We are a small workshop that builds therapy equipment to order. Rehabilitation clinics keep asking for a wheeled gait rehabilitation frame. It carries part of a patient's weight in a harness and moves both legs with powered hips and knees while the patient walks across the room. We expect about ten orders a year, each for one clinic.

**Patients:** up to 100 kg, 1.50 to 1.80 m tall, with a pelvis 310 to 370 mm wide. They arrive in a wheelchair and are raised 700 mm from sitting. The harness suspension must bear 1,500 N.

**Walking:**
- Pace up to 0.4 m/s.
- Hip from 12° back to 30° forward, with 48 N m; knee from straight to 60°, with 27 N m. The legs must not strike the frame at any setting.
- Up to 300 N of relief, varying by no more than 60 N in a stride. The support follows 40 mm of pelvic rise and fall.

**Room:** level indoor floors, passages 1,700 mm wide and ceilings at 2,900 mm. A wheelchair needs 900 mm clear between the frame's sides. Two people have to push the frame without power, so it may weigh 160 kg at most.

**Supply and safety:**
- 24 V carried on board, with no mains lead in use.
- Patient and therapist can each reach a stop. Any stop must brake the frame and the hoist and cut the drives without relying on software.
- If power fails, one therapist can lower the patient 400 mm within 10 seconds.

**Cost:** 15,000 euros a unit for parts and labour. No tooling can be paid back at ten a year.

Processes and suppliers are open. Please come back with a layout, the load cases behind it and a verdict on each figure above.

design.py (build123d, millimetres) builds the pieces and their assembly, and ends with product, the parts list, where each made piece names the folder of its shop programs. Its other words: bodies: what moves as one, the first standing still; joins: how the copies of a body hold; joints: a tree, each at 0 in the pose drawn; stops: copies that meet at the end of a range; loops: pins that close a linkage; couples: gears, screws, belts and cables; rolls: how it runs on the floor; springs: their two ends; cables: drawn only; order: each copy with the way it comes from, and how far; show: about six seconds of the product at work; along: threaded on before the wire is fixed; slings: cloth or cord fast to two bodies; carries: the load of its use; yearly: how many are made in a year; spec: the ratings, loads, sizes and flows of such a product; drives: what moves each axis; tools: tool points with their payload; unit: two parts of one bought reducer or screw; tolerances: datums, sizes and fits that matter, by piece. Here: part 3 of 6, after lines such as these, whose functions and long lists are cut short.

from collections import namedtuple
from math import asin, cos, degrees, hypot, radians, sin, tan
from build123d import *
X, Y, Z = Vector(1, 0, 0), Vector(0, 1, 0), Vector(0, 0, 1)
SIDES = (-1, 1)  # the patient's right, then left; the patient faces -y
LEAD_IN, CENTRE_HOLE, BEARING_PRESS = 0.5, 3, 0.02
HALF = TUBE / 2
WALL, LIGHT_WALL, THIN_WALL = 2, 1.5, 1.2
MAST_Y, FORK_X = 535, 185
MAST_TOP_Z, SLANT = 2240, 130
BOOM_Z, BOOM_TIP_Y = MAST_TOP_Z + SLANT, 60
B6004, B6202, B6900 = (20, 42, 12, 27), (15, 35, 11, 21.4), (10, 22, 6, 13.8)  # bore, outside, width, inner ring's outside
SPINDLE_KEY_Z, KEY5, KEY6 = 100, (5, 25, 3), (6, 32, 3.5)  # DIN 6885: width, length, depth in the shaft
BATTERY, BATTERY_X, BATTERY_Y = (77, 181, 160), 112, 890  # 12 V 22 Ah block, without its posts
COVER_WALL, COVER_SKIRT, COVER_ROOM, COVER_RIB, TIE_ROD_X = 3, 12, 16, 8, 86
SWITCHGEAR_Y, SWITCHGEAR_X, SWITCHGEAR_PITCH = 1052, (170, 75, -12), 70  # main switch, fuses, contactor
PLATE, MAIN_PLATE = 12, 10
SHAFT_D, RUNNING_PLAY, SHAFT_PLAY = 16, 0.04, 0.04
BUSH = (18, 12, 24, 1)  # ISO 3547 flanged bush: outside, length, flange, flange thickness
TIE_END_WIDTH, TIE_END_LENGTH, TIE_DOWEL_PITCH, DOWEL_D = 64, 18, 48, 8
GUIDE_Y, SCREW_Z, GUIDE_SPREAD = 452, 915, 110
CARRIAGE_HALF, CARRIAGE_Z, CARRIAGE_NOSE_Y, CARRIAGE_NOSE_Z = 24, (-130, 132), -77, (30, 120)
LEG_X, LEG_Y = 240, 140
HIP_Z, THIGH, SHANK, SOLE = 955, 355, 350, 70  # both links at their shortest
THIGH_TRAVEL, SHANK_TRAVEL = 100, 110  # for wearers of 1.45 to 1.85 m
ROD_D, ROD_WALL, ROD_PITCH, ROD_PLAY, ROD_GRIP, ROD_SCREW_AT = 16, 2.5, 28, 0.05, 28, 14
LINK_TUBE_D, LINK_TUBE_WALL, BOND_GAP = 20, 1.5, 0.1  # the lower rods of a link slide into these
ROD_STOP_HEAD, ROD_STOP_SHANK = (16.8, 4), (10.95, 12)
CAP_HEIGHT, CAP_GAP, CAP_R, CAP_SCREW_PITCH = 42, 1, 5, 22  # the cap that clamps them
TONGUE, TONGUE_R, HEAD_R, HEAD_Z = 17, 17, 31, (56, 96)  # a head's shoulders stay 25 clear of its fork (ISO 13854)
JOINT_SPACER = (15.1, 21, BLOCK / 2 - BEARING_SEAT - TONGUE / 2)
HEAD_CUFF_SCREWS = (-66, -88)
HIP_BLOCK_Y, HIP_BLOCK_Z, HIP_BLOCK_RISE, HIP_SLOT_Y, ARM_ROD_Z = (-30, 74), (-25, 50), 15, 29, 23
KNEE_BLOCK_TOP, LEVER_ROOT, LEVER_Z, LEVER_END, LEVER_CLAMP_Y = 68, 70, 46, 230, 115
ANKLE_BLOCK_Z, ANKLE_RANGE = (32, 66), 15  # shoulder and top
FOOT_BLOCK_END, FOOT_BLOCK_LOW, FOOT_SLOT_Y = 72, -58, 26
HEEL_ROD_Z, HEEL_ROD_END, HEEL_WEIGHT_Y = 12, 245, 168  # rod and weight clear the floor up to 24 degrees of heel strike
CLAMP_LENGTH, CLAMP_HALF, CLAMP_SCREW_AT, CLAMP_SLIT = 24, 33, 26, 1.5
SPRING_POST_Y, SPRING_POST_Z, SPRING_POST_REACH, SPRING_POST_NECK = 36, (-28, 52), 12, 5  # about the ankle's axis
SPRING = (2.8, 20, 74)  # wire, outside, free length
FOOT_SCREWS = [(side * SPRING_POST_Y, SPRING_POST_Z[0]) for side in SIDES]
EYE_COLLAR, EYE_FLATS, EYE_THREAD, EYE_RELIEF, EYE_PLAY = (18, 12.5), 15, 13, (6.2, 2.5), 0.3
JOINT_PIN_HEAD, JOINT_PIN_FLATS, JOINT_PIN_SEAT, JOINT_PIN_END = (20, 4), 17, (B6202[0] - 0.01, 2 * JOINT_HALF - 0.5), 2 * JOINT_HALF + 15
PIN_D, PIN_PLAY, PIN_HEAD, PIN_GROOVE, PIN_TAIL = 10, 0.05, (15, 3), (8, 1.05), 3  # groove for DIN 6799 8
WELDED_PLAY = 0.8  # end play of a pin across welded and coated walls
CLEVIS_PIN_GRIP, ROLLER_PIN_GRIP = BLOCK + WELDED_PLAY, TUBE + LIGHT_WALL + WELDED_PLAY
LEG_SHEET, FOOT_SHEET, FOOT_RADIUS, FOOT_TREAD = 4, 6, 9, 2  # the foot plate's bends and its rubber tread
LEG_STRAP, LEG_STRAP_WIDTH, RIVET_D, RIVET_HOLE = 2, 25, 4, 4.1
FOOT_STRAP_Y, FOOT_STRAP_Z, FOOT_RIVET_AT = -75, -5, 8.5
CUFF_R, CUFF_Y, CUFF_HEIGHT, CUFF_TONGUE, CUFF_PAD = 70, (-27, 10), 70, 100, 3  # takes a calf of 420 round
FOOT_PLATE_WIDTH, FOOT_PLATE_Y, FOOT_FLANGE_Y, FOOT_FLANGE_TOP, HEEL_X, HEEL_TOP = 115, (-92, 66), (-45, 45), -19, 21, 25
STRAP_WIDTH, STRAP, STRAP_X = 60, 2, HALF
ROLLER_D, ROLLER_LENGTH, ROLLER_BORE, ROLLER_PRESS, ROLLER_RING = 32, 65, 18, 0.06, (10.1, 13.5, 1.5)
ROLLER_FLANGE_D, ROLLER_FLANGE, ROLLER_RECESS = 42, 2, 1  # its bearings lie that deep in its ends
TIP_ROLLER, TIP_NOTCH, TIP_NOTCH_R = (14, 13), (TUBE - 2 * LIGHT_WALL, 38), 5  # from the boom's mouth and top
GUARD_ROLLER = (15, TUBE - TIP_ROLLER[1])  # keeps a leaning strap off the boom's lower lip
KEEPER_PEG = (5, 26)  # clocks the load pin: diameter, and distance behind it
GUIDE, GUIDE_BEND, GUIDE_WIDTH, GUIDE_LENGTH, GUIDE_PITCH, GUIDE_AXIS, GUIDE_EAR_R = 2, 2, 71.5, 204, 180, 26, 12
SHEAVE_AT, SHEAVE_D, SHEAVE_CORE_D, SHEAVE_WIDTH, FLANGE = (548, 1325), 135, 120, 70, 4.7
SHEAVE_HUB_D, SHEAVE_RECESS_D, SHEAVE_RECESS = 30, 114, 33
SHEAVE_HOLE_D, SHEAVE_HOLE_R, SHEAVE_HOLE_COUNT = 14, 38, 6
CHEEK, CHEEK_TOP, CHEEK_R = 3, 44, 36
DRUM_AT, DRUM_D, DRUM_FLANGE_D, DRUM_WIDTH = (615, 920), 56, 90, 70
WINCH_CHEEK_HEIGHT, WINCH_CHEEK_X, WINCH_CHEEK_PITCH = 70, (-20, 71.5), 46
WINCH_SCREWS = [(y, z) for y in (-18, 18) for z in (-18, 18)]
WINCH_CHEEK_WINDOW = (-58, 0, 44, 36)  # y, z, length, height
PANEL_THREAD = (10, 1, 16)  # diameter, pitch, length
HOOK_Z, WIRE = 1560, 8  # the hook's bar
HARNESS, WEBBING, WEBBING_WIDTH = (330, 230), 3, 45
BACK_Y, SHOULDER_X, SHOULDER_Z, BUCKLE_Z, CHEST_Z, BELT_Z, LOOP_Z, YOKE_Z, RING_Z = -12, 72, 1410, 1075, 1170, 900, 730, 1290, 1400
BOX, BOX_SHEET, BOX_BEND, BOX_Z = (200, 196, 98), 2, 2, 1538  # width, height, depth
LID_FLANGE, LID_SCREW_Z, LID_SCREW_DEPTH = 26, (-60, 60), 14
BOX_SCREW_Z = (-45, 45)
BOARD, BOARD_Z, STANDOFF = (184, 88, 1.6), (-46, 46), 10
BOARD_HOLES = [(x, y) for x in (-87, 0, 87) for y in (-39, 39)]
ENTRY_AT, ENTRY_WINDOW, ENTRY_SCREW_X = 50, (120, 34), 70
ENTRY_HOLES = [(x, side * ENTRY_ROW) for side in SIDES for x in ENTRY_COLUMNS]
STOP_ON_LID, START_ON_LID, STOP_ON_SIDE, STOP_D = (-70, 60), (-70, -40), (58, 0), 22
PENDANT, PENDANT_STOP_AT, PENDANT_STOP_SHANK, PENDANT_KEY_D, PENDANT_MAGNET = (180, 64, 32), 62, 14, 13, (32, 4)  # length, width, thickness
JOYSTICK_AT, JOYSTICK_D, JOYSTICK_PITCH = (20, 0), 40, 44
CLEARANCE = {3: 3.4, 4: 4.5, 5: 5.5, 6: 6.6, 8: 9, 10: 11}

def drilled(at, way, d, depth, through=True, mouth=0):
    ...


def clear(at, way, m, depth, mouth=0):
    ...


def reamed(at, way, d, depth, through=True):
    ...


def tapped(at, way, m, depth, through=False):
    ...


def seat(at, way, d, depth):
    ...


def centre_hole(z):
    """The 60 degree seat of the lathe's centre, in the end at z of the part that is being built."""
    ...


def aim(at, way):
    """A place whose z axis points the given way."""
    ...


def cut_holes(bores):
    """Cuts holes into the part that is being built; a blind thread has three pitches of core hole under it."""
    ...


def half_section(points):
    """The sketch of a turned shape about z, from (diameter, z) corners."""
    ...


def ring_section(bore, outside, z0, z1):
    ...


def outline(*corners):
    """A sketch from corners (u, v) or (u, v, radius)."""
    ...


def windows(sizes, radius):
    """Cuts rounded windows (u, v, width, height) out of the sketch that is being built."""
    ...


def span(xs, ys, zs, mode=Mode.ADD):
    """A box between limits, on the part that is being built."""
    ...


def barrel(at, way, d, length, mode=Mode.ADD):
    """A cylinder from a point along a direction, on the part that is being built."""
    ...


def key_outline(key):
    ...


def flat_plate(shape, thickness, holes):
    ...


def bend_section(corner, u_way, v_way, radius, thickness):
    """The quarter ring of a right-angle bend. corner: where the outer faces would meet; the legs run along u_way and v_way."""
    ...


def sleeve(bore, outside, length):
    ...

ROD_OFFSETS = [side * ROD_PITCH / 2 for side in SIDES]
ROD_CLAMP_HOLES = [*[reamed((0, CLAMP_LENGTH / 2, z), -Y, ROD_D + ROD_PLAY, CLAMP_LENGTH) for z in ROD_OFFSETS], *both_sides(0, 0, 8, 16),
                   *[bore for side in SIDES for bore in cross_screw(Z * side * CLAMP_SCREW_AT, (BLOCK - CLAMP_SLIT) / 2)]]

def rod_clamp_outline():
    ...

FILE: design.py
def make_rod_clamp():
    """A slit clamp for a pair of rods: it carries the hip actuator's eye, or balances the foot."""
    with BuildPart() as clamp:
        extrude(Plane.XZ * rod_clamp_outline(), CLAMP_LENGTH / 2, both=True)
        cut_holes(ROD_CLAMP_HOLES)
        for side, z in zip(SIDES, ROD_OFFSETS):
            span((-CLAMP_SLIT / 2, CLAMP_SLIT / 2), (-CLAMP_LENGTH, CLAMP_LENGTH), (z, side * CLAMP_HALF), Mode.SUBTRACT)
    return clamp.part


ARM_ROD = GUIDE_Y + CARRIAGE_NOSE_Y - LEG_Y - HIP_BLOCK_Y[1] + 2 * ROD_GRIP
THIGH_TUBE = THIGH - HEAD_Z[1] + ROD_GRIP - KNEE_BLOCK_TOP - CAP_HEIGHT
SHANK_TUBE = SHANK - HEAD_Z[1] + ROD_GRIP - ANKLE_BLOCK_Z[1] - CAP_HEIGHT
THIGH_ROD, SHANK_ROD = (ROD_GRIP + CAP_HEIGHT + travel for travel in (THIGH_TRAVEL, SHANK_TRAVEL))
LEVER_ROD = LEVER_END - LEVER_ROOT + ROD_GRIP
HEEL_ROD = HEEL_ROD_END - FOOT_BLOCK_END + ROD_GRIP


def rod_holes(length, ends, d=ROD_D):
    return [drilled((d / 2, 0, z), -X, 5.1, d) for z in (ROD_GRIP - ROD_SCREW_AT, length - ROD_GRIP + ROD_SCREW_AT)[:ends]]


def link_rod(length, ends, d=ROD_D, wall=ROD_WALL):
    with BuildPart() as rod:
        revolve(ring_section(d - 2 * wall, d, 0, length), Axis.Z)
        cut_holes(rod_holes(length, ends, d))
    return rod.part


def make_arm_rod():
    return link_rod(ARM_ROD, 2)


def make_thigh_tube():
    return link_rod(THIGH_TUBE, 1, LINK_TUBE_D, LINK_TUBE_WALL)


def make_shank_tube():
    return link_rod(SHANK_TUBE, 1, LINK_TUBE_D, LINK_TUBE_WALL)


def make_thigh_rod():
    return link_rod(THIGH_ROD, 1)


def make_shank_rod():
    return link_rod(SHANK_ROD, 1)


def make_lever_rod():
    return link_rod(LEVER_ROD, 1)


def make_heel_rod():
    return link_rod(HEEL_ROD, 1)


ROD_STOP_OUTSIDE = [(ROD_STOP_SHANK[0] - 2 * LEAD_IN, -ROD_STOP_SHANK[1]), (ROD_STOP_SHANK[0], LEAD_IN - ROD_STOP_SHANK[1]), (ROD_STOP_SHANK[0], 0), (ROD_STOP_HEAD[0], 0), ROD_STOP_HEAD]


def make_rod_stop():
    """Bonded into a sliding rod's end, which is z = 0. Its head runs in the tube, and lands in the clamp block at full length."""
    with BuildPart() as stop:
        revolve(half_section([(0, -ROD_STOP_SHANK[1]), *ROD_STOP_OUTSIDE, (0, ROD_STOP_HEAD[1])]), Axis.Z)
    return stop.part


def make_rod_plug():
    """Its ribs press into a rod's free end, which is z = 0"""
    bore = ROD_D - 2 * ROD_WALL
    ribs = [corner for z in (-10, -7, -4) for corner in ((bore - 1, z), (bore + 0.3, z + 1), (bore + 0.3, z + 2), (bore - 1, z + 2))]
    with BuildPart() as plug:
        revolve(half_section([(0, -10), *ribs, (bore - 1, 0), (ROD_D, 0), (ROD_D, 1.5), (ROD_D - 3, 3), (0, 3)]), Axis.Z)
    return plug.part


JOINT_PIN_RELIEF = (7.7, 2.5)
JOINT_PIN_D, JOINT_PIN_STEP = JOINT_PIN_SEAT
JOINT_PIN_OUTSIDE = [(7.8, JOINT_PIN_END), (10, JOINT_PIN_END - 1.1), (10, JOINT_PIN_STEP), (JOINT_PIN_D - 2 * LEAD_IN, JOINT_PIN_STEP), (JOINT_PIN_D, JOINT_PIN_STEP - LEAD_IN), (JOINT_PIN_D, 0),
                     (JOINT_PIN_HEAD[0], 0), (JOINT_PIN_HEAD[0], -JOINT_PIN_HEAD[1])]


def make_joint_pin():
    """Held by its flats, it takes an M10 lock nut, which clamps both inner rings, the two spacers and the tongue solid."""
    head, height = JOINT_PIN_HEAD
    with BuildPart() as pin:
        revolve(half_section([(0, JOINT_PIN_OUTSIDE[0][1]), *JOINT_PIN_OUTSIDE, (0, -height)]), Axis.Z)
        revolve(ring_section(JOINT_PIN_RELIEF[0], 11, JOINT_PIN_STEP, JOINT_PIN_STEP + JOINT_PIN_RELIEF[1]), Axis.Z, mode=Mode.SUBTRACT)
        for side in SIDES:
            span((-head, head), (side * JOINT_PIN_FLATS / 2, side * head), (-height, 0), Mode.SUBTRACT)
    return pin.part


def make_joint_spacer():
    return sleeve(*JOINT_SPACER)


PIN_SHANK, PIN_END = PIN_D - PIN_PLAY, PIN_GROOVE[1] + PIN_TAIL
CLEVIS_PIN_TIP = CLEVIS_PIN_GRIP + PIN_END
CLEVIS_PIN_OUTSIDE = [(PIN_SHANK - 2 * LEAD_IN, CLEVIS_PIN_TIP), (PIN_SHANK, CLEVIS_PIN_TIP - LEAD_IN), (PIN_SHANK, 0), (PIN_HEAD[0], 0), (PIN_HEAD[0], -PIN_HEAD[1])]


def clip_groove(z, groove=PIN_GROOVE):
    revolve(ring_section(groove[0], 2 * groove[0], z, z + groove[1]), Axis.Z, mode=Mode.SUBTRACT)


def make_clevis_pin():
    with BuildPart() as pin:
        revolve(half_section([(0, CLEVIS_PIN_TIP), *CLEVIS_PIN_OUTSIDE, (0, -PIN_HEAD[1])]), Axis.Z)
        clip_groove(CLEVIS_PIN_GRIP)
        centre_hole(CLEVIS_PIN_TIP)
    return pin.part


def grooved_pin(d, grip, groove):
    with BuildPart() as pin:
        Cylinder(d / 2, grip + 2 * (groove[1] + PIN_TAIL))
        chamfer(pin.edges().filter_by(GeomType.CIRCLE), LEAD_IN)
        clip_groove(grip / 2, groove)
        clip_groove(-grip / 2 - groove[1], groove)
    return pin.part


def make_roller_pin():
    return grooved_pin(PIN_SHANK, ROLLER_PIN_GRIP, PIN_GROOVE)


EYE_STUD_GRIP = EYE_COLLAR[1] + TONGUE + 2 * EYE_PLAY
EYE_STUD_TIP = EYE_STUD_GRIP + PIN_END
EYE_STUD_JOURNAL = [(PIN_SHANK - 2 * LEAD_IN, EYE_STUD_TIP), (PIN_SHANK, EYE_STUD_TIP - LEAD_IN), (PIN_SHANK, EYE_COLLAR[1]), EYE_COLLAR]
EYE_STUD_SHANK = [(6.2, -EYE_THREAD), (8, 0.9 - EYE_THREAD), (8, 0)]


def make_eye_stud():
    """Carries a hip actuator's eye beside the leg. Its collar, drawn tight on the block, keeps the bending off the M8 thread."""
    with BuildPart() as stud:
        revolve(half_section([(0, EYE_STUD_TIP), *EYE_STUD_JOURNAL, (EYE_COLLAR[0], 0), *reversed(EYE_STUD_SHANK), (0, -EYE_THREAD)]), Axis.Z)
        revolve(ring_section(EYE_RELIEF[0], 9, -EYE_RELIEF[1], 0), Axis.Z, mode=Mode.SUBTRACT)
        clip_groove(EYE_STUD_GRIP)
        for side in SIDES:
            span((-EYE_COLLAR[0], EYE_COLLAR[0]), (side * EYE_FLATS / 2, side * EYE_COLLAR[0]), (0, EYE_COLLAR[1]), Mode.SUBTRACT)
    return stud.part


def make_spring_post():
    """Grooved spring anchor, M6."""
    at, neck, half = SPRING_POST_REACH, SPRING_POST_NECK, SPRING[0] / 2 + 0.3
    with BuildPart() as post:
        revolve(half_section([(0, -10), (6, -10), (6, 0), (12, 0), (12, at - half), (neck, at - half), (neck, at + half), (9.5, at + half), (9.5, at + 6), (0, at + 6)]), Axis.Z)
        hex_socket(at + 6, 4, 3)
    return post.part


SPRING_FITTED = SPRING_POST_Z[1] - SPRING_POST_Z[0]


def make_ankle_spring():
    """Tension spring with an eye at each end; z = 0 and its fitted length are the posts' axes. Two of them pull against each other, and hold the foot level with 0.3 N m a degree."""
    wire, outside, _ = SPRING
    eye, centre = (outside - wire) / 2, (outside - SPRING_POST_NECK) / 2 - wire
    with BuildPart() as spring:
        revolve(ring_section(outside - 2 * wire, outside, centre + eye, SPRING_FITTED - centre - eye), Axis.Z)
        for z, way in ((centre, 1), (SPRING_FITTED - centre, -1)):
            with Locations(aim((0, 0, z), X)):
                Torus(eye, wire / 2)
            span((-1, 1), (-eye, eye), (z + way * (eye - 0.5), z + way * (eye + 2)))
    return spring.part


CUFF_CENTRE = (LEG_SHEET + CUFF_R, CUFF_Y[1])
CUFF_TOP = -HEAD_Z[0]
CUFF_BOTTOM, CUFF_STRAP_HALF = CUFF_TOP - CUFF_HEIGHT, CUFF_R + LEG_SHEET + LEG_STRAP
CUFF_ACCESS_D, CUFF_RIVET, CUFF_RIVET_PITCH = 11, (-9, CUFF_BOTTOM + 15), 16
CUFF_RIVETS = [side * CUFF_RIVET_PITCH / 2 for side in SIDES]


def half_ring(inner, outer):
    with BuildSketch() as shape:
        with Locations(CUFF_CENTRE):
            Circle(outer)
            Circle(inner, mode=Mode.SUBTRACT)
            Rectangle(2 * outer, outer, align=(Align.CENTER, Align.MIN), mode=Mode.INTERSECT)
    return shape.sketch


def cuff_flange(inner):
    """The outer flange is screwed to the shank; the inner one runs down the calf, and lets a key reach those screws."""
    (front, back), bottom = CUFF_Y, CUFF_BOTTOM - CUFF_TONGUE * inner
    with BuildSketch() as shape:
        add(outline((back, CUFF_TOP), (front, CUFF_TOP, 5), (front, bottom, 5), *([(back - 4, bottom, 5), (back - 4, CUFF_BOTTOM, 2)] if inner else []), (back, CUFF_BOTTOM)))
        with Locations(*[(0, z) for z in HEAD_CUFF_SCREWS]):
            Circle((CUFF_ACCESS_D if inner else CLEARANCE[5]) / 2, mode=Mode.SUBTRACT)
        with Locations(*[(CUFF_RIVET[0] + y, CUFF_RIVET[1]) for y in CUFF_RIVETS]):
            Circle(RIVET_HOLE / 2, mode=Mode.SUBTRACT)
    return shape.sketch


def make_right_cuff():
    with BuildPart() as cuff:
        extrude(Plane.XY.offset(CUFF_BOTTOM) * half_ring(CUFF_R, CUFF_R + LEG_SHEET), CUFF_HEIGHT)
        extrude(Plane.YZ * cuff_flange(False), LEG_SHEET, dir=X)
        extrude(Plane.YZ.offset(CUFF_CENTRE[0] + CUFF_R) * cuff_flange(True), LEG_SHEET, dir=X)
    return cuff.part


def make_left_cuff():
    with BuildPart() as cuff:
        add(make_right_cuff())
        mirror(about=Plane.YZ, mode=Mode.REPLACE)
    return cuff.part


PAD_RIVET_HOLE = 8


def pad_flange():
    """It lies round the heads of the screws and the rivets, and stands above them."""
    front, back = CUFF_Y
    with BuildSketch() as shape:
        add(outline((back, CUFF_TOP), (front, CUFF_TOP, 5), (front, CUFF_BOTTOM, 5), (back, CUFF_BOTTOM)))
        with Locations(*[(0, z) for z in HEAD_CUFF_SCREWS]):
            Circle(CUFF_ACCESS_D / 2, mode=Mode.SUBTRACT)
        with Locations(*[(CUFF_RIVET[0] + y, CUFF_RIVET[1]) for y in CUFF_RIVETS]):
            Circle(PAD_RIVET_HOLE / 2, mode=Mode.SUBTRACT)
    return shape.sketch


def make_cuff_pad():
    with BuildPart() as pad:
        extrude(Plane.XY.offset(CUFF_BOTTOM) * half_ring(CUFF_R - CUFF_PAD, CUFF_R), CUFF_HEIGHT)
        for side in SIDES:
            extrude(Plane.YZ.offset(CUFF_CENTRE[0] + side * (CUFF_R - CUFF_PAD / 2)) * pad_flange(), CUFF_PAD / 2, both=True)
    return pad.part


def make_tongue_pad():
    """Lines the cuff's inner flange below the pad."""
    with BuildPart() as pad:
        with BuildSketch():
            RectangleRounded(CUFF_Y[1] - CUFF_Y[0] - 4, CUFF_TONGUE, 5)
        extrude(amount=CUFF_PAD)
    return pad.part


def strap_bow(half, back, front, radius=38):
    """A strap seen from above, open at the back."""
    with BuildSketch() as bow:
        add(outline((-half, back), (-half, front, radius), (half, front, radius), (half, back)))
        inside = half - LEG_STRAP
        add(outline((-inside, back), (-inside, front + LEG_STRAP, radius - LEG_STRAP), (inside, front + LEG_STRAP, radius - LEG_STRAP), (inside, back)), mode=Mode.SUBTRACT)
    return bow.sketch


def make_cuff_strap():
    """Hook-and-loop strap round the front of the shin, about the middle of its rivets on the outside of the cuff"""
    with BuildPart() as strap:
        extrude(strap_bow(CUFF_STRAP_HALF, CUFF_RIVET_PITCH, -64, 45), LEG_STRAP_WIDTH / 2, both=True)
        cut_holes([drilled((CUFF_STRAP_HALF, y, 0), -X, RIVET_HOLE, 2 * CUFF_STRAP_HALF) for y in CUFF_RIVETS])
    return strap.part


FOOT_BEND = FOOT_RADIUS + FOOT_SHEET  # outside radius
FOOT_FLOOR, TREAD_MIDDLE = -SOLE - FOOT_SHEET, (FOOT_BEND + FOOT_PLATE_WIDTH) / 2
HEEL_MIDDLE, HEEL_HALF = (HEEL_X + FOOT_PLATE_WIDTH) / 2, (FOOT_PLATE_WIDTH - HEEL_X) / 2
FOOT_RIVETS = [side * (HEEL_HALF - FOOT_RIVET_AT) for side in SIDES]


def foot_sole():
    front, back = FOOT_PLATE_Y
    return outline((FOOT_BEND, front, 25), (FOOT_PLATE_WIDTH, front, 25), (FOOT_PLATE_WIDTH, back - FOOT_BEND), (FOOT_BEND, back - FOOT_BEND))


def foot_flange():
    (front, back), low = FOOT_FLANGE_Y, FOOT_FLOOR + FOOT_BEND
    with BuildSketch() as shape:
        add(outline((front, low), (back, low), (back, FOOT_FLANGE_TOP, 5), (front, FOOT_FLANGE_TOP, 5)))
        with Locations(*FOOT_SCREWS):
            Circle(CLEARANCE[6] / 2, mode=Mode.SUBTRACT)
    return shape.sketch


def foot_heel():
    low = FOOT_FLOOR + FOOT_BEND
    with BuildSketch() as shape:
        add(outline((HEEL_X, low), (FOOT_PLATE_WIDTH, low), (FOOT_PLATE_WIDTH, HEEL_TOP, 6), (HEEL_X, HEEL_TOP, 6)))
        windows([(HEEL_MIDDLE, (low + HEEL_TOP) / 2 + 4, 2 * HEEL_HALF - 34, HEEL_TOP - low - 38)], 6)  # the shoe's heel sits in it
    return shape.sketch


def foot_plate_holes(hand=1):
    return [drilled((hand * (HEEL_MIDDLE + x), FOOT_PLATE_Y[1], FOOT_STRAP_Z), -Y, RIVET_HOLE, FOOT_SHEET) for x in FOOT_RIVETS]


def make_right_foot_plate():
    with BuildPart() as plate:
        extrude(Plane.XY.offset(FOOT_FLOOR) * foot_sole(), FOOT_SHEET, dir=Z)
        extrude(Plane.XZ.offset(-FOOT_FLANGE_Y[0]) * bend_section((0, FOOT_FLOOR), 1, 1, FOOT_RADIUS, FOOT_SHEET), FOOT_FLANGE_Y[1] - FOOT_FLANGE_Y[0], dir=Y)
        extrude(Plane.YZ * foot_flange(), FOOT_SHEET, dir=X)
        extrude(Plane.YZ.offset(HEEL_X) * bend_section((FOOT_PLATE_Y[1], FOOT_FLOOR), -1, 1, FOOT_RADIUS, FOOT_SHEET), FOOT_PLATE_WIDTH - HEEL_X, dir=X)
        extrude(Plane.XZ.offset(-FOOT_PLATE_Y[1]) * foot_heel(), FOOT_SHEET, dir=-Y)
        cut_holes(foot_plate_holes())
    return plate.part


def make_foot_tread():
    with BuildPart() as tread:
        extrude(foot_sole(), FOOT_TREAD, dir=Z)
    return tread.part


def make_left_foot_plate():
    with BuildPart() as plate:
        add(make_right_foot_plate())
        mirror(about=Plane.YZ, mode=Mode.REPLACE)
    return plate.part


def make_foot_strap():
    """Hook-and-loop strap over the instep; its ends are turned in against the heel plate, whose front is y = 0"""
    with BuildPart() as strap:
        extrude(strap_bow(HEEL_HALF, 0, FOOT_STRAP_Y - FOOT_PLATE_Y[1]), LEG_STRAP_WIDTH / 2, both=True)
        for side in SIDES:
            span((side * HEEL_HALF, side * (HEEL_HALF - 2 * FOOT_RIVET_AT)), (-LEG_STRAP, 0), (-LEG_STRAP_WIDTH / 2, LEG_STRAP_WIDTH / 2))
        cut_holes([drilled(X * x, -Y, RIVET_HOLE, LEG_STRAP) for x in FOOT_RIVETS])
    return strap.part


# ================================================================ strap lift
def spool_outside(core, flange, width, rim=FLANGE):
    return [(flange, 0), (flange, rim), (core, rim), (core, width - rim), (flange, width - rim), (flange, width)]


ROLLER_SEAT = ROLLER_RECESS + B6900[2]


def make_roller():
    """Its flanges turn with the strap, and keep its edges off the steel. A ball bearing is pressed into each end."""
    with BuildPart() as roller:
        revolve(half_section([(ROLLER_BORE, 0), *spool_outside(ROLLER_D, ROLLER_FLANGE_D, ROLLER_LENGTH, ROLLER_FLANGE), (ROLLER_BORE, ROLLER_LENGTH)]), Axis.Z)
        cut_holes([seat(Z * z, way, B6900[1] - ROLLER_PRESS, ROLLER_SEAT) for z, way in ((0, Z), (ROLLER_LENGTH, -Z))])
    return roller.part


LOAD_PIN_HEAD = (20, 18)


def make_load_pin():
    """Strain-gauge pin under the tip roller, with its amplifier in the head. The peg on its keeper stands in the boom's wall, and keeps it reading vertically."""
    (head, length), (peg, reach) = LOAD_PIN_HEAD, KEEPER_PEG
    with BuildPart() as pin:
        revolve(half_section([(0, -length), (head, -length), (head, 0), (PIN_D, 0), (PIN_D, ROLLER_PIN_GRIP + PIN_END), (0, ROLLER_PIN_GRIP + PIN_END)]), Axis.Z)
        with BuildSketch():
            with Locations((reach / 2, 0)):
                SlotCenterToCenter(reach, 2 * peg)
        extrude(amount=-3)
        barrel((reach, 0, 0), Z, peg, 2 * LIGHT_WALL)
        clip_groove(ROLLER_PIN_GRIP)
    return pin.part


SHEAVE_BORE = reamed((0, 0, SHEAVE_WIDTH), -Z, BUSH[0], SHEAVE_WIDTH)
SHEAVE_HOLES = [drilled(X.rotate(Axis.Z, 360 * k / SHEAVE_HOLE_COUNT) * SHEAVE_HOLE_R + Z * SHEAVE_RECESS, Z, SHEAVE_HOLE_D, SHEAVE_WIDTH - 2 * SHEAVE_RECESS) for k in range(SHEAVE_HOLE_COUNT)]


def make_sheave():
    """The strap bears on it lightly, and its flanges keep that in line with the drum."""
    with BuildPart() as sheave:
        revolve(half_section([(0, 0), *spool_outside(SHEAVE_CORE_D, SHEAVE_D, SHEAVE_WIDTH), (0, SHEAVE_WIDTH)]), Axis.Z)
        for z in (0, SHEAVE_WIDTH - SHEAVE_RECESS):
            revolve(ring_section(SHEAVE_HUB_D, SHEAVE_RECESS_D, z, z + SHEAVE_RECESS), Axis.Z, mode=Mode.SUBTRACT)
        cut_holes([SHEAVE_BORE, *SHEAVE_HOLES])
    return sheave.part


SHEAVE_CHEEK_X = (STRAP_X - SHEAVE_WIDTH / 2 - BUSH[3] - 0.3 - CHEEK, STRAP_X + SHEAVE_WIDTH / 2 + BUSH[3] + 0.3)
SHEAVE_PIN_GRIP, SHEAVE_PIN_GROOVE = SHEAVE_CHEEK_X[1] + CHEEK - SHEAVE_CHEEK_X[0] + WELDED_PLAY, (12, 1.35)  # for DIN 6799 12


def make_sheave_pin():
    return grooved_pin(SHAFT_D - SHAFT_PLAY, SHEAVE_PIN_GRIP, SHEAVE_PIN_GROOVE)


DRUM_KEYWAY = (KEY5[0] + 0.05, 10.3)  # DIN 6885, 5 D10 on a 16 mm shaft: width, reach from the axis
DRUM_BORE = reamed((0, 0, DRUM_WIDTH), -Z, SHAFT_D + 0.02, DRUM_WIDTH)
DRUM_HOLES = [tapped((-DRUM_D / 2, 0, DRUM_WIDTH / 2 + side * 15), X, 6, 12) for side in SIDES]


def make_drum():
    with BuildPart() as drum:
        revolve(half_section([(0, 0), *spool_outside(DRUM_D, DRUM_FLANGE_D, DRUM_WIDTH), (0, DRUM_WIDTH)]), Axis.Z)
        cut_holes([DRUM_BORE, *DRUM_HOLES])
        span((0, DRUM_KEYWAY[1]), (-DRUM_KEYWAY[0] / 2, DRUM_KEYWAY[0] / 2), (0, DRUM_WIDTH), Mode.SUBTRACT)
    return drum.part


WINCH_REACH = DRUM_AT[0] - MAST_Y + HALF
WINCH_FOOT_HOLES = [tapped((-WINCH_REACH, side * WINCH_CHEEK_PITCH / 2, PLATE / 2), X, 6, 17) for side in SIDES]
MOTOR_CHEEK_HOLES = [drilled((0, 0, PLATE), -Z, 24, PLATE), *[clear((y, z, PLATE), -Z, 6, PLATE) for y, z in WINCH_SCREWS], *WINCH_FOOT_HOLES]
BEARING_CHEEK_HOLES = [reamed((0, 0, PLATE), -Z, BUSH[0], PLATE), *WINCH_FOOT_HOLES]


def winch_cheek_outline(stock=0):
    """Its foot is milled square."""
    half = WINCH_CHEEK_HEIGHT / 2
    with BuildSketch() as shape:
        add(outline((-WINCH_REACH - stock, -half), (half, -half, 20), (half, half, 20), (-WINCH_REACH - stock, half)))
        windows([WINCH_CHEEK_WINDOW], 10)
    return shape.sketch

def make_motor_cheek():
    return flat_plate(winch_cheek_outline(), PLATE, MOTOR_CHEEK_HOLES)


def make_bearing_cheek():
    return flat_plate(winch_cheek_outline(), PLATE, BEARING_CHEEK_HOLES)


WINCH_BOX, WINCH_TOP, WINCH_MOTOR_AT, WINCH_MOTOR_D, WINCH_BRAKE = 60, 44, Vector(-30, -30, -190), 58, 50
BRAKE_LEVER_AT = WINCH_MOTOR_AT + Vector(WINCH_MOTOR_D / 2, -22, 38)
BOWDEN_AT = WINCH_MOTOR_AT + Vector(WINCH_MOTOR_D / 2 + 7.5, 22, 0)


def make_winch_gearmotor():
    """Hypoid gearmotor, which its load can turn; the origin is the middle of its mounting face, the shaft points along +x and the motor hangs down.
    The housing at its end holds the spring brake and the centrifugal one, and has a lug for the sheath of the release cable."""
    with BuildPart() as motor:
        extrude(Plane.YZ * outline((-62, -48, 6), (42, -48, 10), (42, WINCH_TOP, 25), (-62, WINCH_TOP, 6)), WINCH_BOX, dir=-X)
        barrel(WINCH_MOTOR_AT, Z, WINCH_MOTOR_D - 2, -WINCH_MOTOR_AT.Z - 47)
        with BuildSketch(Plane(WINCH_MOTOR_AT)):
            RectangleRounded(WINCH_MOTOR_D, WINCH_MOTOR_D + 8, 4)
        extrude(amount=WINCH_BRAKE)
        span((BOWDEN_AT.X - 8, BOWDEN_AT.X + 6), (BOWDEN_AT.Y - 6, BOWDEN_AT.Y + 6), (BOWDEN_AT.Z, BOWDEN_AT.Z + 6))
        barrel((0, 0, 0), -X, 22.1, 50.2, Mode.SUBTRACT)
        cut_holes([drilled(BOWDEN_AT, Z, 2.5, 6), *[tapped((0, y, z), -X, 6, 12) for y, z in WINCH_SCREWS]])
    return motor.part


def make_lowering_handle():
    """Pulled, it lifts the winch's spring brake, and the patient sinks at 60 mm/s on the centrifugal one; let go, the brake closes. z = 0 lies on its lug"""
    d, _, length = PANEL_THREAD
    with BuildPart() as handle:
        with BuildSketch(Plane.YZ):
            with Locations((0, 38)):
                SlotOverall(76, 16)
        extrude(amount=8, both=True)
        fillet(handle.edges().filter_by(Plane.YZ), 4)
        revolve(half_section([(0, -length), (d, -length), (d, 0), (16, 0), (16, 5), (8, 5), (8, 22), (14, 34), (0, 34)]), Axis.Z)
    return handle.part


def make_winch_shaft():
    """z = 0 is the shoulder that the drum lies against."""
    back, end = WINCH_CHEEK_X[0] - 50, WINCH_CHEEK_X[1] + PLATE
    with BuildPart() as shaft:
        revolve(half_section([(0, back), (22, back), (22, 0), (SHAFT_D, 0), (SHAFT_D, end), (0, end)]), Axis.Z)
        extrude(Plane((SHAFT_D / 2 - KEY5[2], 0, DRUM_WIDTH / 2), x_dir=Z, z_dir=X) * key_outline((KEY5[0], 50)), KEY5[0])
    return shaft.part


COIL_TURNS = 4  # two stay when the strap is fully out
COIL_D = DRUM_D + 2 * COIL_TURNS * STRAP


def make_strap_coil():
    """The turns of the strap that lie on the drum; two screws hold its end."""
    with BuildPart() as coil:
        revolve(ring_section(DRUM_D, COIL_D, (DRUM_WIDTH - STRAP_WIDTH) / 2, (DRUM_WIDTH + STRAP_WIDTH) / 2), Axis.Z)
        for bore in DRUM_HOLES:
            barrel(bore.at - X * STRAP, -X, 12, COIL_TURNS * STRAP, Mode.SUBTRACT)
            barrel(bore.at + X, -X, 6.4, 6, Mode.SUBTRACT)
    return coil.part


SLANT_WAY, SLANT_OUT = Vector(0, -1, 1).normalized(), Vector(0, 1, 1).normalized()
GUIDE_AT = Vector(STRAP_X, MAST_Y - SLANT / 2, MAST_TOP_Z + SLANT / 2) + SLANT_OUT * HALF
ROLLER_AT = [*[GUIDE_AT + SLANT_OUT * GUIDE_AXIS + SLANT_WAY * side * GUIDE_PITCH / 2 for side in SIDES],
             *[Vector(STRAP_X, BOOM_TIP_Y + back, BOOM_Z + HALF - down) for back, down in (TIP_ROLLER, GUARD_ROLLER)]]
HOOK_Y = ROLLER_AT[2].Y - (ROLLER_D + STRAP) / 2
# The strap's middle line wraps these circles: y, z, radius (negative where it passes on the other side).
STRAP_WRAPS = [(*DRUM_AT, -(COIL_D + STRAP) / 2), (*SHEAVE_AT, (SHEAVE_CORE_D + STRAP) / 2), *[(p.Y, p.Z, (ROLLER_D + STRAP) / 2) for p in ROLLER_AT[:3]], (HOOK_Y, HOOK_Z + WIRE / 2 + 1, 0)]


def strap_runs(shift=0):
    """The straight runs of the strap as pairs of points (y, z), on its middle line or shifted to one face."""
    runs = []
    for (y0, z0, r0), (y1, z1, r1) in zip(STRAP_WRAPS, STRAP_WRAPS[1:]):
        reach = Vector(y1 - y0, z1 - z0)
        way, lean = reach.normalized(), (r0 - r1) / reach.length
        out = way * lean + Vector(way.Y, -way.X) * (1 - lean ** 2) ** 0.5
        runs.append((Vector(y0, z0) + out * (r0 + shift), Vector(y1, z1) + out * (r1 + shift)))
    return runs


def make_strap():
    """The run of the strap from the drum, past the sheave and over the three rollers."""
    with BuildPart() as strap:
        with BuildSketch(Plane.YZ):
            with BuildLine():
                faces = [strap_runs(side * STRAP / 2) for side in SIDES]
                for runs in faces:
                    for start, end in runs[:-1]:
                        Line(start, end)
                    for (start, end), (following, _) in zip(runs, runs[1:]):
                        TangentArc(end, following, tangent=end - start)
                Line(faces[0][0][0], faces[1][0][0])
                Line(faces[0][-1][0], faces[1][-1][0])
            make_face()
        extrude(amount=STRAP_WIDTH / 2, both=True)
    return strap.part


def make_strap_fall():
    """The length of the strap that hangs from the boom's tip, with a sewn eye round the hook's bar."""
    with BuildPart() as fall:
        with BuildSketch(Plane.YZ):
            with Locations((HOOK_Y, HOOK_Z)):
                Rectangle(STRAP, ROLLER_AT[2].Z - HOOK_Z, align=(Align.CENTER, Align.MIN))
                Rectangle(2 * STRAP, 70, align=(Align.CENTER, Align.MIN))
                Circle(WIRE / 2 + STRAP)
                Circle(WIRE / 2, mode=Mode.SUBTRACT)
        extrude(amount=STRAP_WIDTH / 2, both=True)
    return fall.part


def wire_loop(plane, shape, d):
    """Round wire along the outline of a sketch, on the part that is being built."""
    path = (plane * shape).faces()[0].outer_wire()
    with BuildSketch(Plane(path @ 0, z_dir=path % 0)) as section:
        Circle(d / 2)
    sweep(section.sketch, path)


RING_HEIGHT, RING_WIRE, HOOK_EYE = 44, 6, 46


def make_hook():
    """Locking snap hook with a triangular eye for 60 mm webbing; the origin is the middle of its bar."""
    low = RING_Z + RING_HEIGHT - HOOK_Z - (WIRE + RING_WIRE) / 2
    with BuildPart() as hook:
        wire_loop(Plane.XZ, outline((-48, 0, 7), (0, -HOOK_EYE - 3, 7), (48, 0, 7)), WIRE)
        wire_loop(Plane.YZ, outline((-15, low, 12), (15, low, 12), (15, -HOOK_EYE - 9, 12), (-15, -HOOK_EYE - 9, 12)), WIRE)
        barrel((0, 0, -HOOK_EYE + 6), -Z, 16, 22)
        barrel((0, -15, low + 18), Z, 12, 26)  # the gate's locking sleeve
    return hook.part


CHEST_Y = BACK_Y - HARNESS[1] - 2 * WEBBING
TORSO_Y = BACK_Y - WEBBING - HARNESS[1] / 2


def make_back_ring():
    with BuildPart() as ring:
        wire_loop(Plane.XZ, outline((-30, 0, 5), (30, 0, 5), (30, RING_HEIGHT, 26), (-30, RING_HEIGHT, 26)), RING_WIRE)
    return ring.part


def make_back_yoke():
    reach = SHOULDER_X + WEBBING_WIDTH / 2
    with BuildPart() as yoke:
        extrude(Plane.XZ.offset(-BACK_Y) * outline((-reach, YOKE_Z - 40), (reach, YOKE_Z - 40), (reach, YOKE_Z + 20), (22, RING_Z - 35), (22, RING_Z), (-22, RING_Z), (-22, RING_Z - 35), (-reach, YOKE_Z + 20)), 7, dir=Y)
        barrel((-22, 0, RING_Z), X, RING_WIRE + 8, 44)
        barrel((-22, 0, RING_Z), X, RING_WIRE, 44, Mode.SUBTRACT)
    return yoke.part


def make_shoulder_strap():
    low = LOOP_Z - WEBBING_WIDTH / 2
    with BuildPart() as strap:
        with BuildSketch(Plane.YZ):
            add(outline((CHEST_Y, low), (BACK_Y, low), (BACK_Y, SHOULDER_Z, 85), (CHEST_Y, SHOULDER_Z, 145)))
            add(outline((CHEST_Y + WEBBING, low), (BACK_Y - WEBBING, low), (BACK_Y - WEBBING, SHOULDER_Z - WEBBING, 85 - WEBBING), (CHEST_Y + WEBBING, SHOULDER_Z - WEBBING, 145 - WEBBING)), mode=Mode.SUBTRACT)
            add(outline((CHEST_Y - 1, low), (TORSO_Y, low), (TORSO_Y, BUCKLE_Z), (CHEST_Y - 1, BUCKLE_Z)), mode=Mode.SUBTRACT)
        extrude(amount=WEBBING_WIDTH / 2, both=True)
    return strap.part


def make_front_strap():
    with BuildPart() as strap:
        span((-WEBBING_WIDTH / 2, WEBBING_WIDTH / 2), (CHEST_Y, CHEST_Y + WEBBING), (LOOP_Z - WEBBING_WIDTH / 2, BUCKLE_Z))
    return strap.part


def make_chest_strap():
    with BuildPart() as strap:
        span((-SHOULDER_X - WEBBING_WIDTH / 2, SHOULDER_X + WEBBING_WIDTH / 2), (CHEST_Y + WEBBING, CHEST_Y + 2 * WEBBING), (CHEST_Z - WEBBING_WIDTH / 2, CHEST_Z + WEBBING_WIDTH / 2))
    return strap.part


def webbing_loop(width, radius):
    with BuildPart() as loop:
        with BuildSketch():
            RectangleRounded(width, HARNESS[1], radius)
            RectangleRounded(width - 2 * WEBBING, HARNESS[1] - 2 * WEBBING, radius - WEBBING, mode=Mode.SUBTRACT)
        extrude(amount=WEBBING_WIDTH / 2, both=True)
    return loop.part


def make_waist_belt():
    return webbing_loop(HARNESS[0], 70)


def make_leg_loop():
    return webbing_loop(2 * SHOULDER_X - 2, 52)


def make_buckle():
    with BuildPart() as buckle:
        with BuildSketch():
            RectangleRounded(62, 44, 8)
            with GridLocations(0, 18, 1, 2):
                RectangleRounded(48, 11, 3, mode=Mode.SUBTRACT)
        extrude(amount=4)
    return buckle.part


def make_keeper():
    """Elastic band round a shoulder strap, which holds its free end."""
    with BuildPart() as keeper:
        with BuildSketch():
            RectangleRounded(WEBBING_WIDTH + 4, WEBBING + 4, 2)
            Rectangle(WEBBING_WIDTH, WEBBING, mode=Mode.SUBTRACT)
        extrude(amount=-30)
    return keeper.part


# ================================================================ supply and controls
BATTERY_POST_Y = BATTERY[1] / 2 - 14


def make_battery():
    width, length, height = BATTERY
    with BuildPart() as battery:
        with BuildSketch():
            RectangleRounded(width, length, 14)
            with Locations(*[(side * (width / 2 + 4), y) for side in SIDES for y in (-length / 6, length / 6)]):
                Circle(8, mode=Mode.SUBTRACT)  # waists between the cells
        extrude(amount=height)
        for side in SIDES:
            barrel((side * 20, BATTERY_POST_Y, height), Z, 12, 7)
    return battery.part


def make_battery_cover():
    """Holds both batteries down and shields their posts; z = 0 is their top."""
    width, length = 2 * BATTERY[0] + 1, BATTERY[1] + 1
    with BuildPart() as cover:
        with BuildSketch(Plane.XY.offset(-COVER_SKIRT)):
            RectangleRounded(width + 2 * COVER_WALL, length + 2 * COVER_WALL, 14 + COVER_WALL)
        extrude(amount=COVER_SKIRT + COVER_WALL)
        with BuildSketch(Plane.XY.offset(COVER_WALL)):
            SlotCenterToCenter(2 * TIE_ROD_X, 24)
        extrude(amount=COVER_RIB)
        with BuildSketch(Plane.XY.offset(COVER_WALL)):
            with Locations((0, BATTERY_POST_Y - 10)):
                RectangleRounded(width - 8, 46, 8)
        extrude(amount=COVER_ROOM)
        with BuildSketch():
            RectangleRounded(width, length, 14)
        extrude(amount=-COVER_SKIRT, mode=Mode.SUBTRACT)
        with BuildSketch():
            with Locations((0, BATTERY_POST_Y - 10)):
                RectangleRounded(width - 8 - 2 * COVER_WALL, 46 - 2 * COVER_WALL, 8 - COVER_WALL)
        extrude(amount=COVER_ROOM, mode=Mode.SUBTRACT)
        for side in SIDES:  # ways out for the leads
            span((side * 47, side * 69), (BATTERY_POST_Y, length), (COVER_WALL, COVER_ROOM), Mode.SUBTRACT)
        cut_holes([clear((side * TIE_ROD_X, 0, COVER_WALL), Z, 6, COVER_RIB) for side in SIDES])
    return cover.part


SWITCHGEAR_FOOT = 5


def switchgear_base():
    """The foot with two screw holes that main switch, fuse holder and contactor have alike."""
    with BuildSketch() as foot:
        RectangleRounded(24, SWITCHGEAR_PITCH + 16, 6)
        with GridLocations(0, SWITCHGEAR_PITCH, 1, 2):
            Circle(CLEARANCE[5] / 2, mode=Mode.SUBTRACT)
    extrude(foot.sketch, SWITCHGEAR_FOOT)


def make_main_switch():
    with BuildPart() as switch:
        switchgear_base()
        span((-26, 26), (-26, 26), (0, 38))
        barrel((0, 0, 38), Z, 40, 6)
        span((-5, 5), (-22, 22), (44, 58))
    return switch.part


FUSE_PITCH = 18


def make_fuse_holder():
    """Five ways side by side: chassis board, legs' board, stop circuit, charger, main."""
    with BuildPart() as holder:
        switchgear_base()
        span((-2.5 * FUSE_PITCH, 2.5 * FUSE_PITCH), (-27, 27), (0, 28))
    return holder.part


def make_contactor():
    with BuildPart() as contactor:
        switchgear_base()
        barrel((0, 0, 0), Z, 52, 52)
        for side in SIDES:
            barrel((side * 13, 0, 52), Z, 8, 10)
    return contactor.part


def make_charging_socket():
    with BuildPart() as socket:
        revolve(half_section([(0, -13), (6.5, -13), (6.5, -8), (8, -8), (8, 0), (10, 0), (10, 2), (5.6, 2), (5.6, -7), (0, -7)]), Axis.Z)
    return socket.part


# The box is drawn lying on its floor: x as on the robot, y down the post, z away from it.
BOX_EDGE = BOX_SHEET + BOX_BEND
BOX_FLAT = (BOX[0] - 2 * BOX_EDGE, BOX[1] - 2 * BOX_EDGE)
STANDOFF_AT = [(x, y + z) for z in BOARD_Z for x, y in BOARD_HOLES]
CLINCH_HOLE, STANDOFF_HOLE = 5.4, 4.2


def box_floor():
    with BuildSketch() as floor:
        Rectangle(*BOX_FLAT)
        with Locations(*[(0, z) for z in BOX_SCREW_Z]):
            Circle(CLEARANCE[10] / 2, mode=Mode.SUBTRACT)
        with Locations(*STANDOFF_AT):
            Circle(STANDOFF_HOLE / 2, mode=Mode.SUBTRACT)
    return floor.sketch


def box_wall(length):
    return outline((-length / 2, BOX_EDGE), (length / 2, BOX_EDGE), (length / 2, BOX[2]), (-length / 2, BOX[2]))


def box_side(side):
    with BuildSketch() as wall:
        add(box_wall(BOX_FLAT[1]))
        with Locations(*[(z, BOX[2] - LID_SCREW_DEPTH) for z in LID_SCREW_Z]):
            Circle(CLINCH_HOLE / 2, mode=Mode.SUBTRACT)
        if side > 0:
            with Locations(STOP_ON_SIDE[::-1]):
                Circle(STOP_D / 2 + 0.2, mode=Mode.SUBTRACT)
            with Locations(*[(way * y, 40) for way in SIDES for y in (40, 50, 60, 70)]):
                SlotOverall(40, 4, rotation=90, mode=Mode.SUBTRACT)  # vents
    return wall.sketch


def box_end(side):
    with BuildSketch() as wall:
        add(box_wall(BOX_FLAT[0]))
        if side > 0:
            with Locations((0, ENTRY_AT)):
                RectangleRounded(*ENTRY_WINDOW, 4, mode=Mode.SUBTRACT)
                with GridLocations(2 * ENTRY_SCREW_X, 0, 2, 1):
                    Circle(CLINCH_HOLE / 2, mode=Mode.SUBTRACT)
            with Locations((0, BOX[2] - 16)):
                with GridLocations(60, 0, 3, 1):
                    SlotOverall(46, 4, mode=Mode.SUBTRACT)  # vents
    return wall.sketch


def make_control_box():
    with BuildPart() as box:
        extrude(box_floor(), BOX_SHEET)
        for side in SIDES:
            extrude(Plane.XZ * bend_section((side * BOX[0] / 2, 0), -side, 1, BOX_BEND, BOX_SHEET), BOX_FLAT[1] / 2, both=True)
            extrude(Plane.YZ * bend_section((side * BOX[1] / 2, 0), -side, 1, BOX_BEND, BOX_SHEET), BOX_FLAT[0] / 2, both=True)
            extrude(Plane.YZ.offset(side * (BOX[0] - BOX_SHEET) / 2) * box_side(side), BOX_SHEET / 2, both=True)
            extrude(Plane.XZ.offset(-side * (BOX[1] - BOX_SHEET) / 2) * box_end(side), BOX_SHEET / 2, both=True)
    return box.part


LID_HALF, LID_RISE = BOX[0] / 2 + BOX_SHEET + 0.2, BOX_EDGE  # the lid's bends clear the box's rim
JOYSTICK_SCREWS = [(JOYSTICK_AT[0] + a * JOYSTICK_PITCH / 2, JOYSTICK_AT[1] + b * JOYSTICK_PITCH / 2) for a in SIDES for b in SIDES]


def lid_face():
    with BuildSketch() as face:
        Rectangle(2 * (LID_HALF - BOX_EDGE), BOX[1])
        with Locations(STOP_ON_LID, START_ON_LID):
            Circle(STOP_D / 2 + 0.2, mode=Mode.SUBTRACT)
        with Locations(JOYSTICK_AT):
            Circle(JOYSTICK_D / 2 + 0.3, mode=Mode.SUBTRACT)
        with Locations(*JOYSTICK_SCREWS):
            Circle(CLEARANCE[4] / 2, mode=Mode.SUBTRACT)
    return face.sketch


def lid_flange():
    half = BOX[1] / 2
    with BuildSketch() as flange:
        add(outline((-half, -BOX_EDGE), (-half, -LID_FLANGE, 4), (half, -LID_FLANGE, 4), (half, -BOX_EDGE)))
        with Locations(*[(z, -LID_RISE - LID_SCREW_DEPTH) for z in LID_SCREW_Z]):
            Circle(CLEARANCE[4] / 2, mode=Mode.SUBTRACT)
    return flange.sketch


def make_box_lid():
    """z = 0 is its outer face."""
    with BuildPart() as lid:
        extrude(lid_face(), -BOX_SHEET)
        for side in SIDES:
            extrude(Plane.XZ * bend_section((side * LID_HALF, 0), -side, -1, BOX_BEND, BOX_SHEET), BOX[1] / 2, both=True)
            extrude(Plane.YZ.offset(side * (LID_HALF - BOX_SHEET / 2)) * lid_flange(), BOX_SHEET / 2, both=True)
    return lid.part


def make_drive_board():
    with BuildPart() as board:
        with BuildSketch():
            Rectangle(*BOARD[:2])
            with Locations(*BOARD_HOLES):
                Circle(1.6, mode=Mode.SUBTRACT)
        extrude(amount=BOARD[2])
    return board.part


ENTRY_PLATE = 10


def make_cable_entry():
    """Split frame with a rubber grip for each cable."""
    with BuildPart() as entry:
        with BuildSketch():
            RectangleRounded(2 * ENTRY_SCREW_X + 16, ENTRY_WINDOW[1] + 12, 8)
            with Locations(*ENTRY_HOLES):
                Circle(5.5, mode=Mode.SUBTRACT)
            with GridLocations(2 * ENTRY_SCREW_X, 0, 2, 1):
                Circle(CLEARANCE[4] / 2, mode=Mode.SUBTRACT)
        extrude(amount=ENTRY_PLATE)
    return entry.part


def make_stop_button():
    """Mushroom head for a 22 mm panel hole (IEC 60947-5-1); the panel's face is z = 0."""
    with BuildPart() as button:
        revolve(half_section([(0, -14), (STOP_D, -14), (STOP_D, 0), (30, 0), (30, 8), (20, 10), (20, 18), (40, 18), (40, 26), (30, 32), (0, 34)]), Axis.Z)
    return button.part


def make_start_button():
    """Flush head for the same hole."""
    with BuildPart() as button:
        revolve(half_section([(0, -14), (STOP_D, -14), (STOP_D, 0), (30, 0), (30, 10), (24, 12), (24, 10), (0, 10)]), Axis.Z)
    return button.part


def make_stop_contact():
    with BuildPart() as contact:
        barrel((0, 0, -BOX_SHEET), -Z, 30, 14)
        span((-10, 10), (-15, 15), (-BOX_SHEET - 14, -44))
        barrel((0, 0, -BOX_SHEET), -Z, STOP_D, 13, Mode.SUBTRACT)
    return contact.part


def make_joystick():
    """Hall joystick, mounted from behind the lid; z = 0 is the lid's inner face."""
    with BuildPart() as stick:
        with BuildSketch():
            RectangleRounded(JOYSTICK_PITCH + 12, JOYSTICK_PITCH + 12, 5)
        extrude(amount=-12)
        revolve(half_section([(0, -34), (38, -34), (38, -12), (JOYSTICK_D, 0), (JOYSTICK_D, 6), (30, 12), (32, 16), (20, 22), (10, 30), (10, 38), (22, 46), (26, 60), (18, 68), (0, 70)]), Axis.Z)
        cut_holes([tapped((x - JOYSTICK_AT[0], y - JOYSTICK_AT[1], 0), -Z, 4, 9) for x, y in JOYSTICK_SCREWS])
    return stick.part


def make_pendant():
    """Its back is z = 0, and holds a magnet."""
    with BuildPart() as pendant:
        with BuildSketch():
            RectangleRounded(*PENDANT[:2], 14)
        extrude(amount=PENDANT[2])
        fillet(pendant.faces().sort_by(Axis.Z)[-1].edges(), 4)
        barrel((PENDANT[0] / 2, 0, PENDANT[2] / 2), X, 16, 18)  # cable gland
        barrel((0, 0, 0), Z, *PENDANT_MAGNET, Mode.SUBTRACT)
        barrel((PENDANT_STOP_AT, 0, PENDANT[2]), -Z, STOP_D, PENDANT_STOP_SHANK + 2, Mode.SUBTRACT)
    return pendant.part


def make_pendant_magnet():
    with BuildPart() as magnet:
        barrel((0, 0, 0), Z, *PENDANT_MAGNET)
    return magnet.part


def make_pendant_keys():
    """A display, and a pair of keys each for strap, hip height, unloading and pace."""
    with BuildPart() as keys:
        with BuildSketch():
            with Locations((-20, 0)):
                RectangleRounded(120, PENDANT[1] - 14, 6)
        extrude(amount=0.8)
        with BuildSketch(Plane.XY.offset(0.8)):
            with Locations((-42, 0)):
                with GridLocations(18, 24, 4, 2):
                    Circle(PENDANT_KEY_D / 2)
            with Locations((16, 0)):
                RectangleRounded(36, 42, 2)
        extrude(amount=1.5)
    return keys.part


def make_pendant_stop():
    with BuildPart() as button:
        revolve(half_section([(0, -PENDANT_STOP_SHANK), (STOP_D, -PENDANT_STOP_SHANK), (STOP_D, 0), (26, 0), (26, 6), (18, 8), (18, 13), (32, 13), (32, 19), (24, 24), (0, 25)]), Axis.Z)
    return button.part


# ================================================================ standard parts
CAP_HEAD = {3: (5.5, 2.5), 4: (7, 3), 5: (8.5, 4), 6: (10, 5), 8: (13, 6), 10: (16, 8)}  # ISO 4762: head, key
BUTTON_HEAD = {4: (7.6, 2.2, 2.5), 5: (9.5, 2.75, 3), 6: (10.5, 3.3, 4), 8: (14, 4.4, 5), 10: (17.5, 5.5, 6)}  # ISO 7380: head, height, key


def hex_socket(top, key, depth):
    with BuildSketch(Plane.XY.offset(top)) as hexagon:
        RegularPolygon(key / 2, 6, major_radius=False)
    extrude(hexagon.sketch, -depth, mode=Mode.SUBTRACT)


def shank(m, length):
    return [(0, -length), (m - 1, -length), (m, 0.5 - length)]


def make_cap_screw(m, length):
    head, key = CAP_HEAD[m]
    with BuildPart() as screw:
        revolve(half_section([*shank(m, length), (m, 0), (head, 0), (head, 0.9 * m), (head - 0.2 * m, m), (0, m)]), Axis.Z)
        hex_socket(m, key, 0.55 * m)
    return screw.part


def make_button_screw(m, length):
    head, height, key = BUTTON_HEAD[m]
    with BuildPart() as screw:
        revolve(half_section([*shank(m, length), (m, 0), (head, 0), (head, 0.15 * height), (0.85 * head, 0.55 * height), (0.55 * head, height), (0, height)]), Axis.Z)
        hex_socket(height, key, 0.6 * height)
    return screw.part


def make_countersunk_screw(m, length):
    with BuildPart() as screw:
        revolve(half_section([*shank(m, length), (m, -0.62 * m), (2.24 * m, 0), (0, 0)]), Axis.Z)
        hex_socket(0, 4, 2.5)
    return screw.part


def make_set_screw(m, length):
    with BuildPart() as screw:
        revolve(half_section([*shank(m, length), (m, 0), (0, 0)]), Axis.Z)
        hex_socket(0, m / 2, 3)
    return screw.part


def make_shoulder_screw(d, length, m, thread):
    """ISO 7379; z = 0 is under the head."""
    with BuildPart() as screw:
        revolve(half_section([*shank(m, length + thread), (m, -length), (d, -length), (d, 0), (1.5 * d, 0), (1.5 * d, 0.7 * d - 1), (1.5 * d - 2, 0.7 * d), (0, 0.7 * d)]), Axis.Z)
        hex_socket(0.7 * d, d / 2, 0.4 * d)
    return screw.part


def make_nut(m, flats, height):
    with BuildPart() as nut:
        with BuildSketch():
            RegularPolygon(flats / 2, 6, major_radius=False)
            Circle(m / 2, mode=Mode.SUBTRACT)
        extrude(amount=height)
    return nut.part


LOCK_NUT = {5: (8, 4.7, 6.2), 6: (10, 5.2, 7), 8: (13, 6.8, 9.2)}  # ISO 7040: flats, hexagon, height


def make_lock_nut(m):
    flats, hexagon, height = LOCK_NUT[m]
    with BuildPart() as nut:
        add(make_nut(m, flats, hexagon))
        revolve(half_section([(m, hexagon), (0.94 * flats, hexagon), (0.8 * flats, height), (m, height)]), Axis.Z)
    return nut.part


FLANGE_NUT = (15, 10, 13.5, 19.6, 21.8)  # ISO 7043 M10: flats, hexagon, height, bearing face, flange


def make_flange_nut():
    flats, hexagon, height, face, flange = FLANGE_NUT
    with BuildPart() as nut:
        add(make_nut(10, flats, hexagon))
        revolve(half_section([(10, 0), (face, 0), (flange, 0.4), (flange, 1.5), (0.94 * flats, 3), (0.94 * flats, hexagon), (0.8 * flats, height), (10, height)]), Axis.Z)
    return nut.part


def make_rivet(sheet):
    """As set, through a leg strap and its sheet."""
    grip, head = LEG_STRAP + sheet, [(7, 0), (5.6, 1.5), (2.4, 2.4), (0, 2.4)]
    with BuildPart() as rivet:
        revolve(half_section([*[(d, -grip - z) for d, z in reversed(head)], (RIVET_D, -grip), (RIVET_D, 0), *head]), Axis.Z)
    return rivet.part


def make_dowel(length):
    end = 0.1 * DOWEL_D
    with BuildPart() as dowel:
        barrel((0, 0, 0), Z, DOWEL_D, length)
        chamfer(dowel.edges().filter_by(GeomType.CIRCLE), end)
    return dowel.part


def make_washer(bore, outside, thickness):
    return sleeve(bore, outside, thickness)


def make_e_clip(groove, outside, thickness):
    with BuildPart() as clip:
        with BuildSketch():
            Circle(outside / 2)
            Circle(groove / 2, mode=Mode.SUBTRACT)
            Rectangle(outside, 0.84 * groove, align=(Align.MIN, Align.CENTER), mode=Mode.SUBTRACT)
        extrude(amount=thickness)
    return clip.part


def make_inner_ring(size):
    return sleeve(size[0], size[3], size[2])


def make_outer_ring(size):
    return sleeve(size[3] + 0.1, size[1], size[2])


def make_bush():
    """z = 0 is the face that its flange bears on."""
    outside, length, flange, thickness = BUSH
    bore = SHAFT_D + RUNNING_PLAY
    with BuildPart() as bush:
        revolve(half_section([(bore, thickness - length), (outside, thickness - length), (outside, 0), (flange, 0), (flange, thickness), (bore, thickness)]), Axis.Z)
    return bush.part


def make_clinch_nut():
    with BuildPart() as nut:
        revolve(half_section([(4, -0.9), (CLINCH_HOLE, -0.9), (CLINCH_HOLE, 0), (7.9, 0), (7.9, 2), (4, 2)]), Axis.Z)
    return nut.part


def make_standoff():
    return sleeve(3, STANDOFF_HOLE, STANDOFF + BOX_SHEET)


TIE_ROD, COVER_WASHER, CUP_WASHER = 195, (6.4, 18, 1.6), (6.4, 12, 1.6)
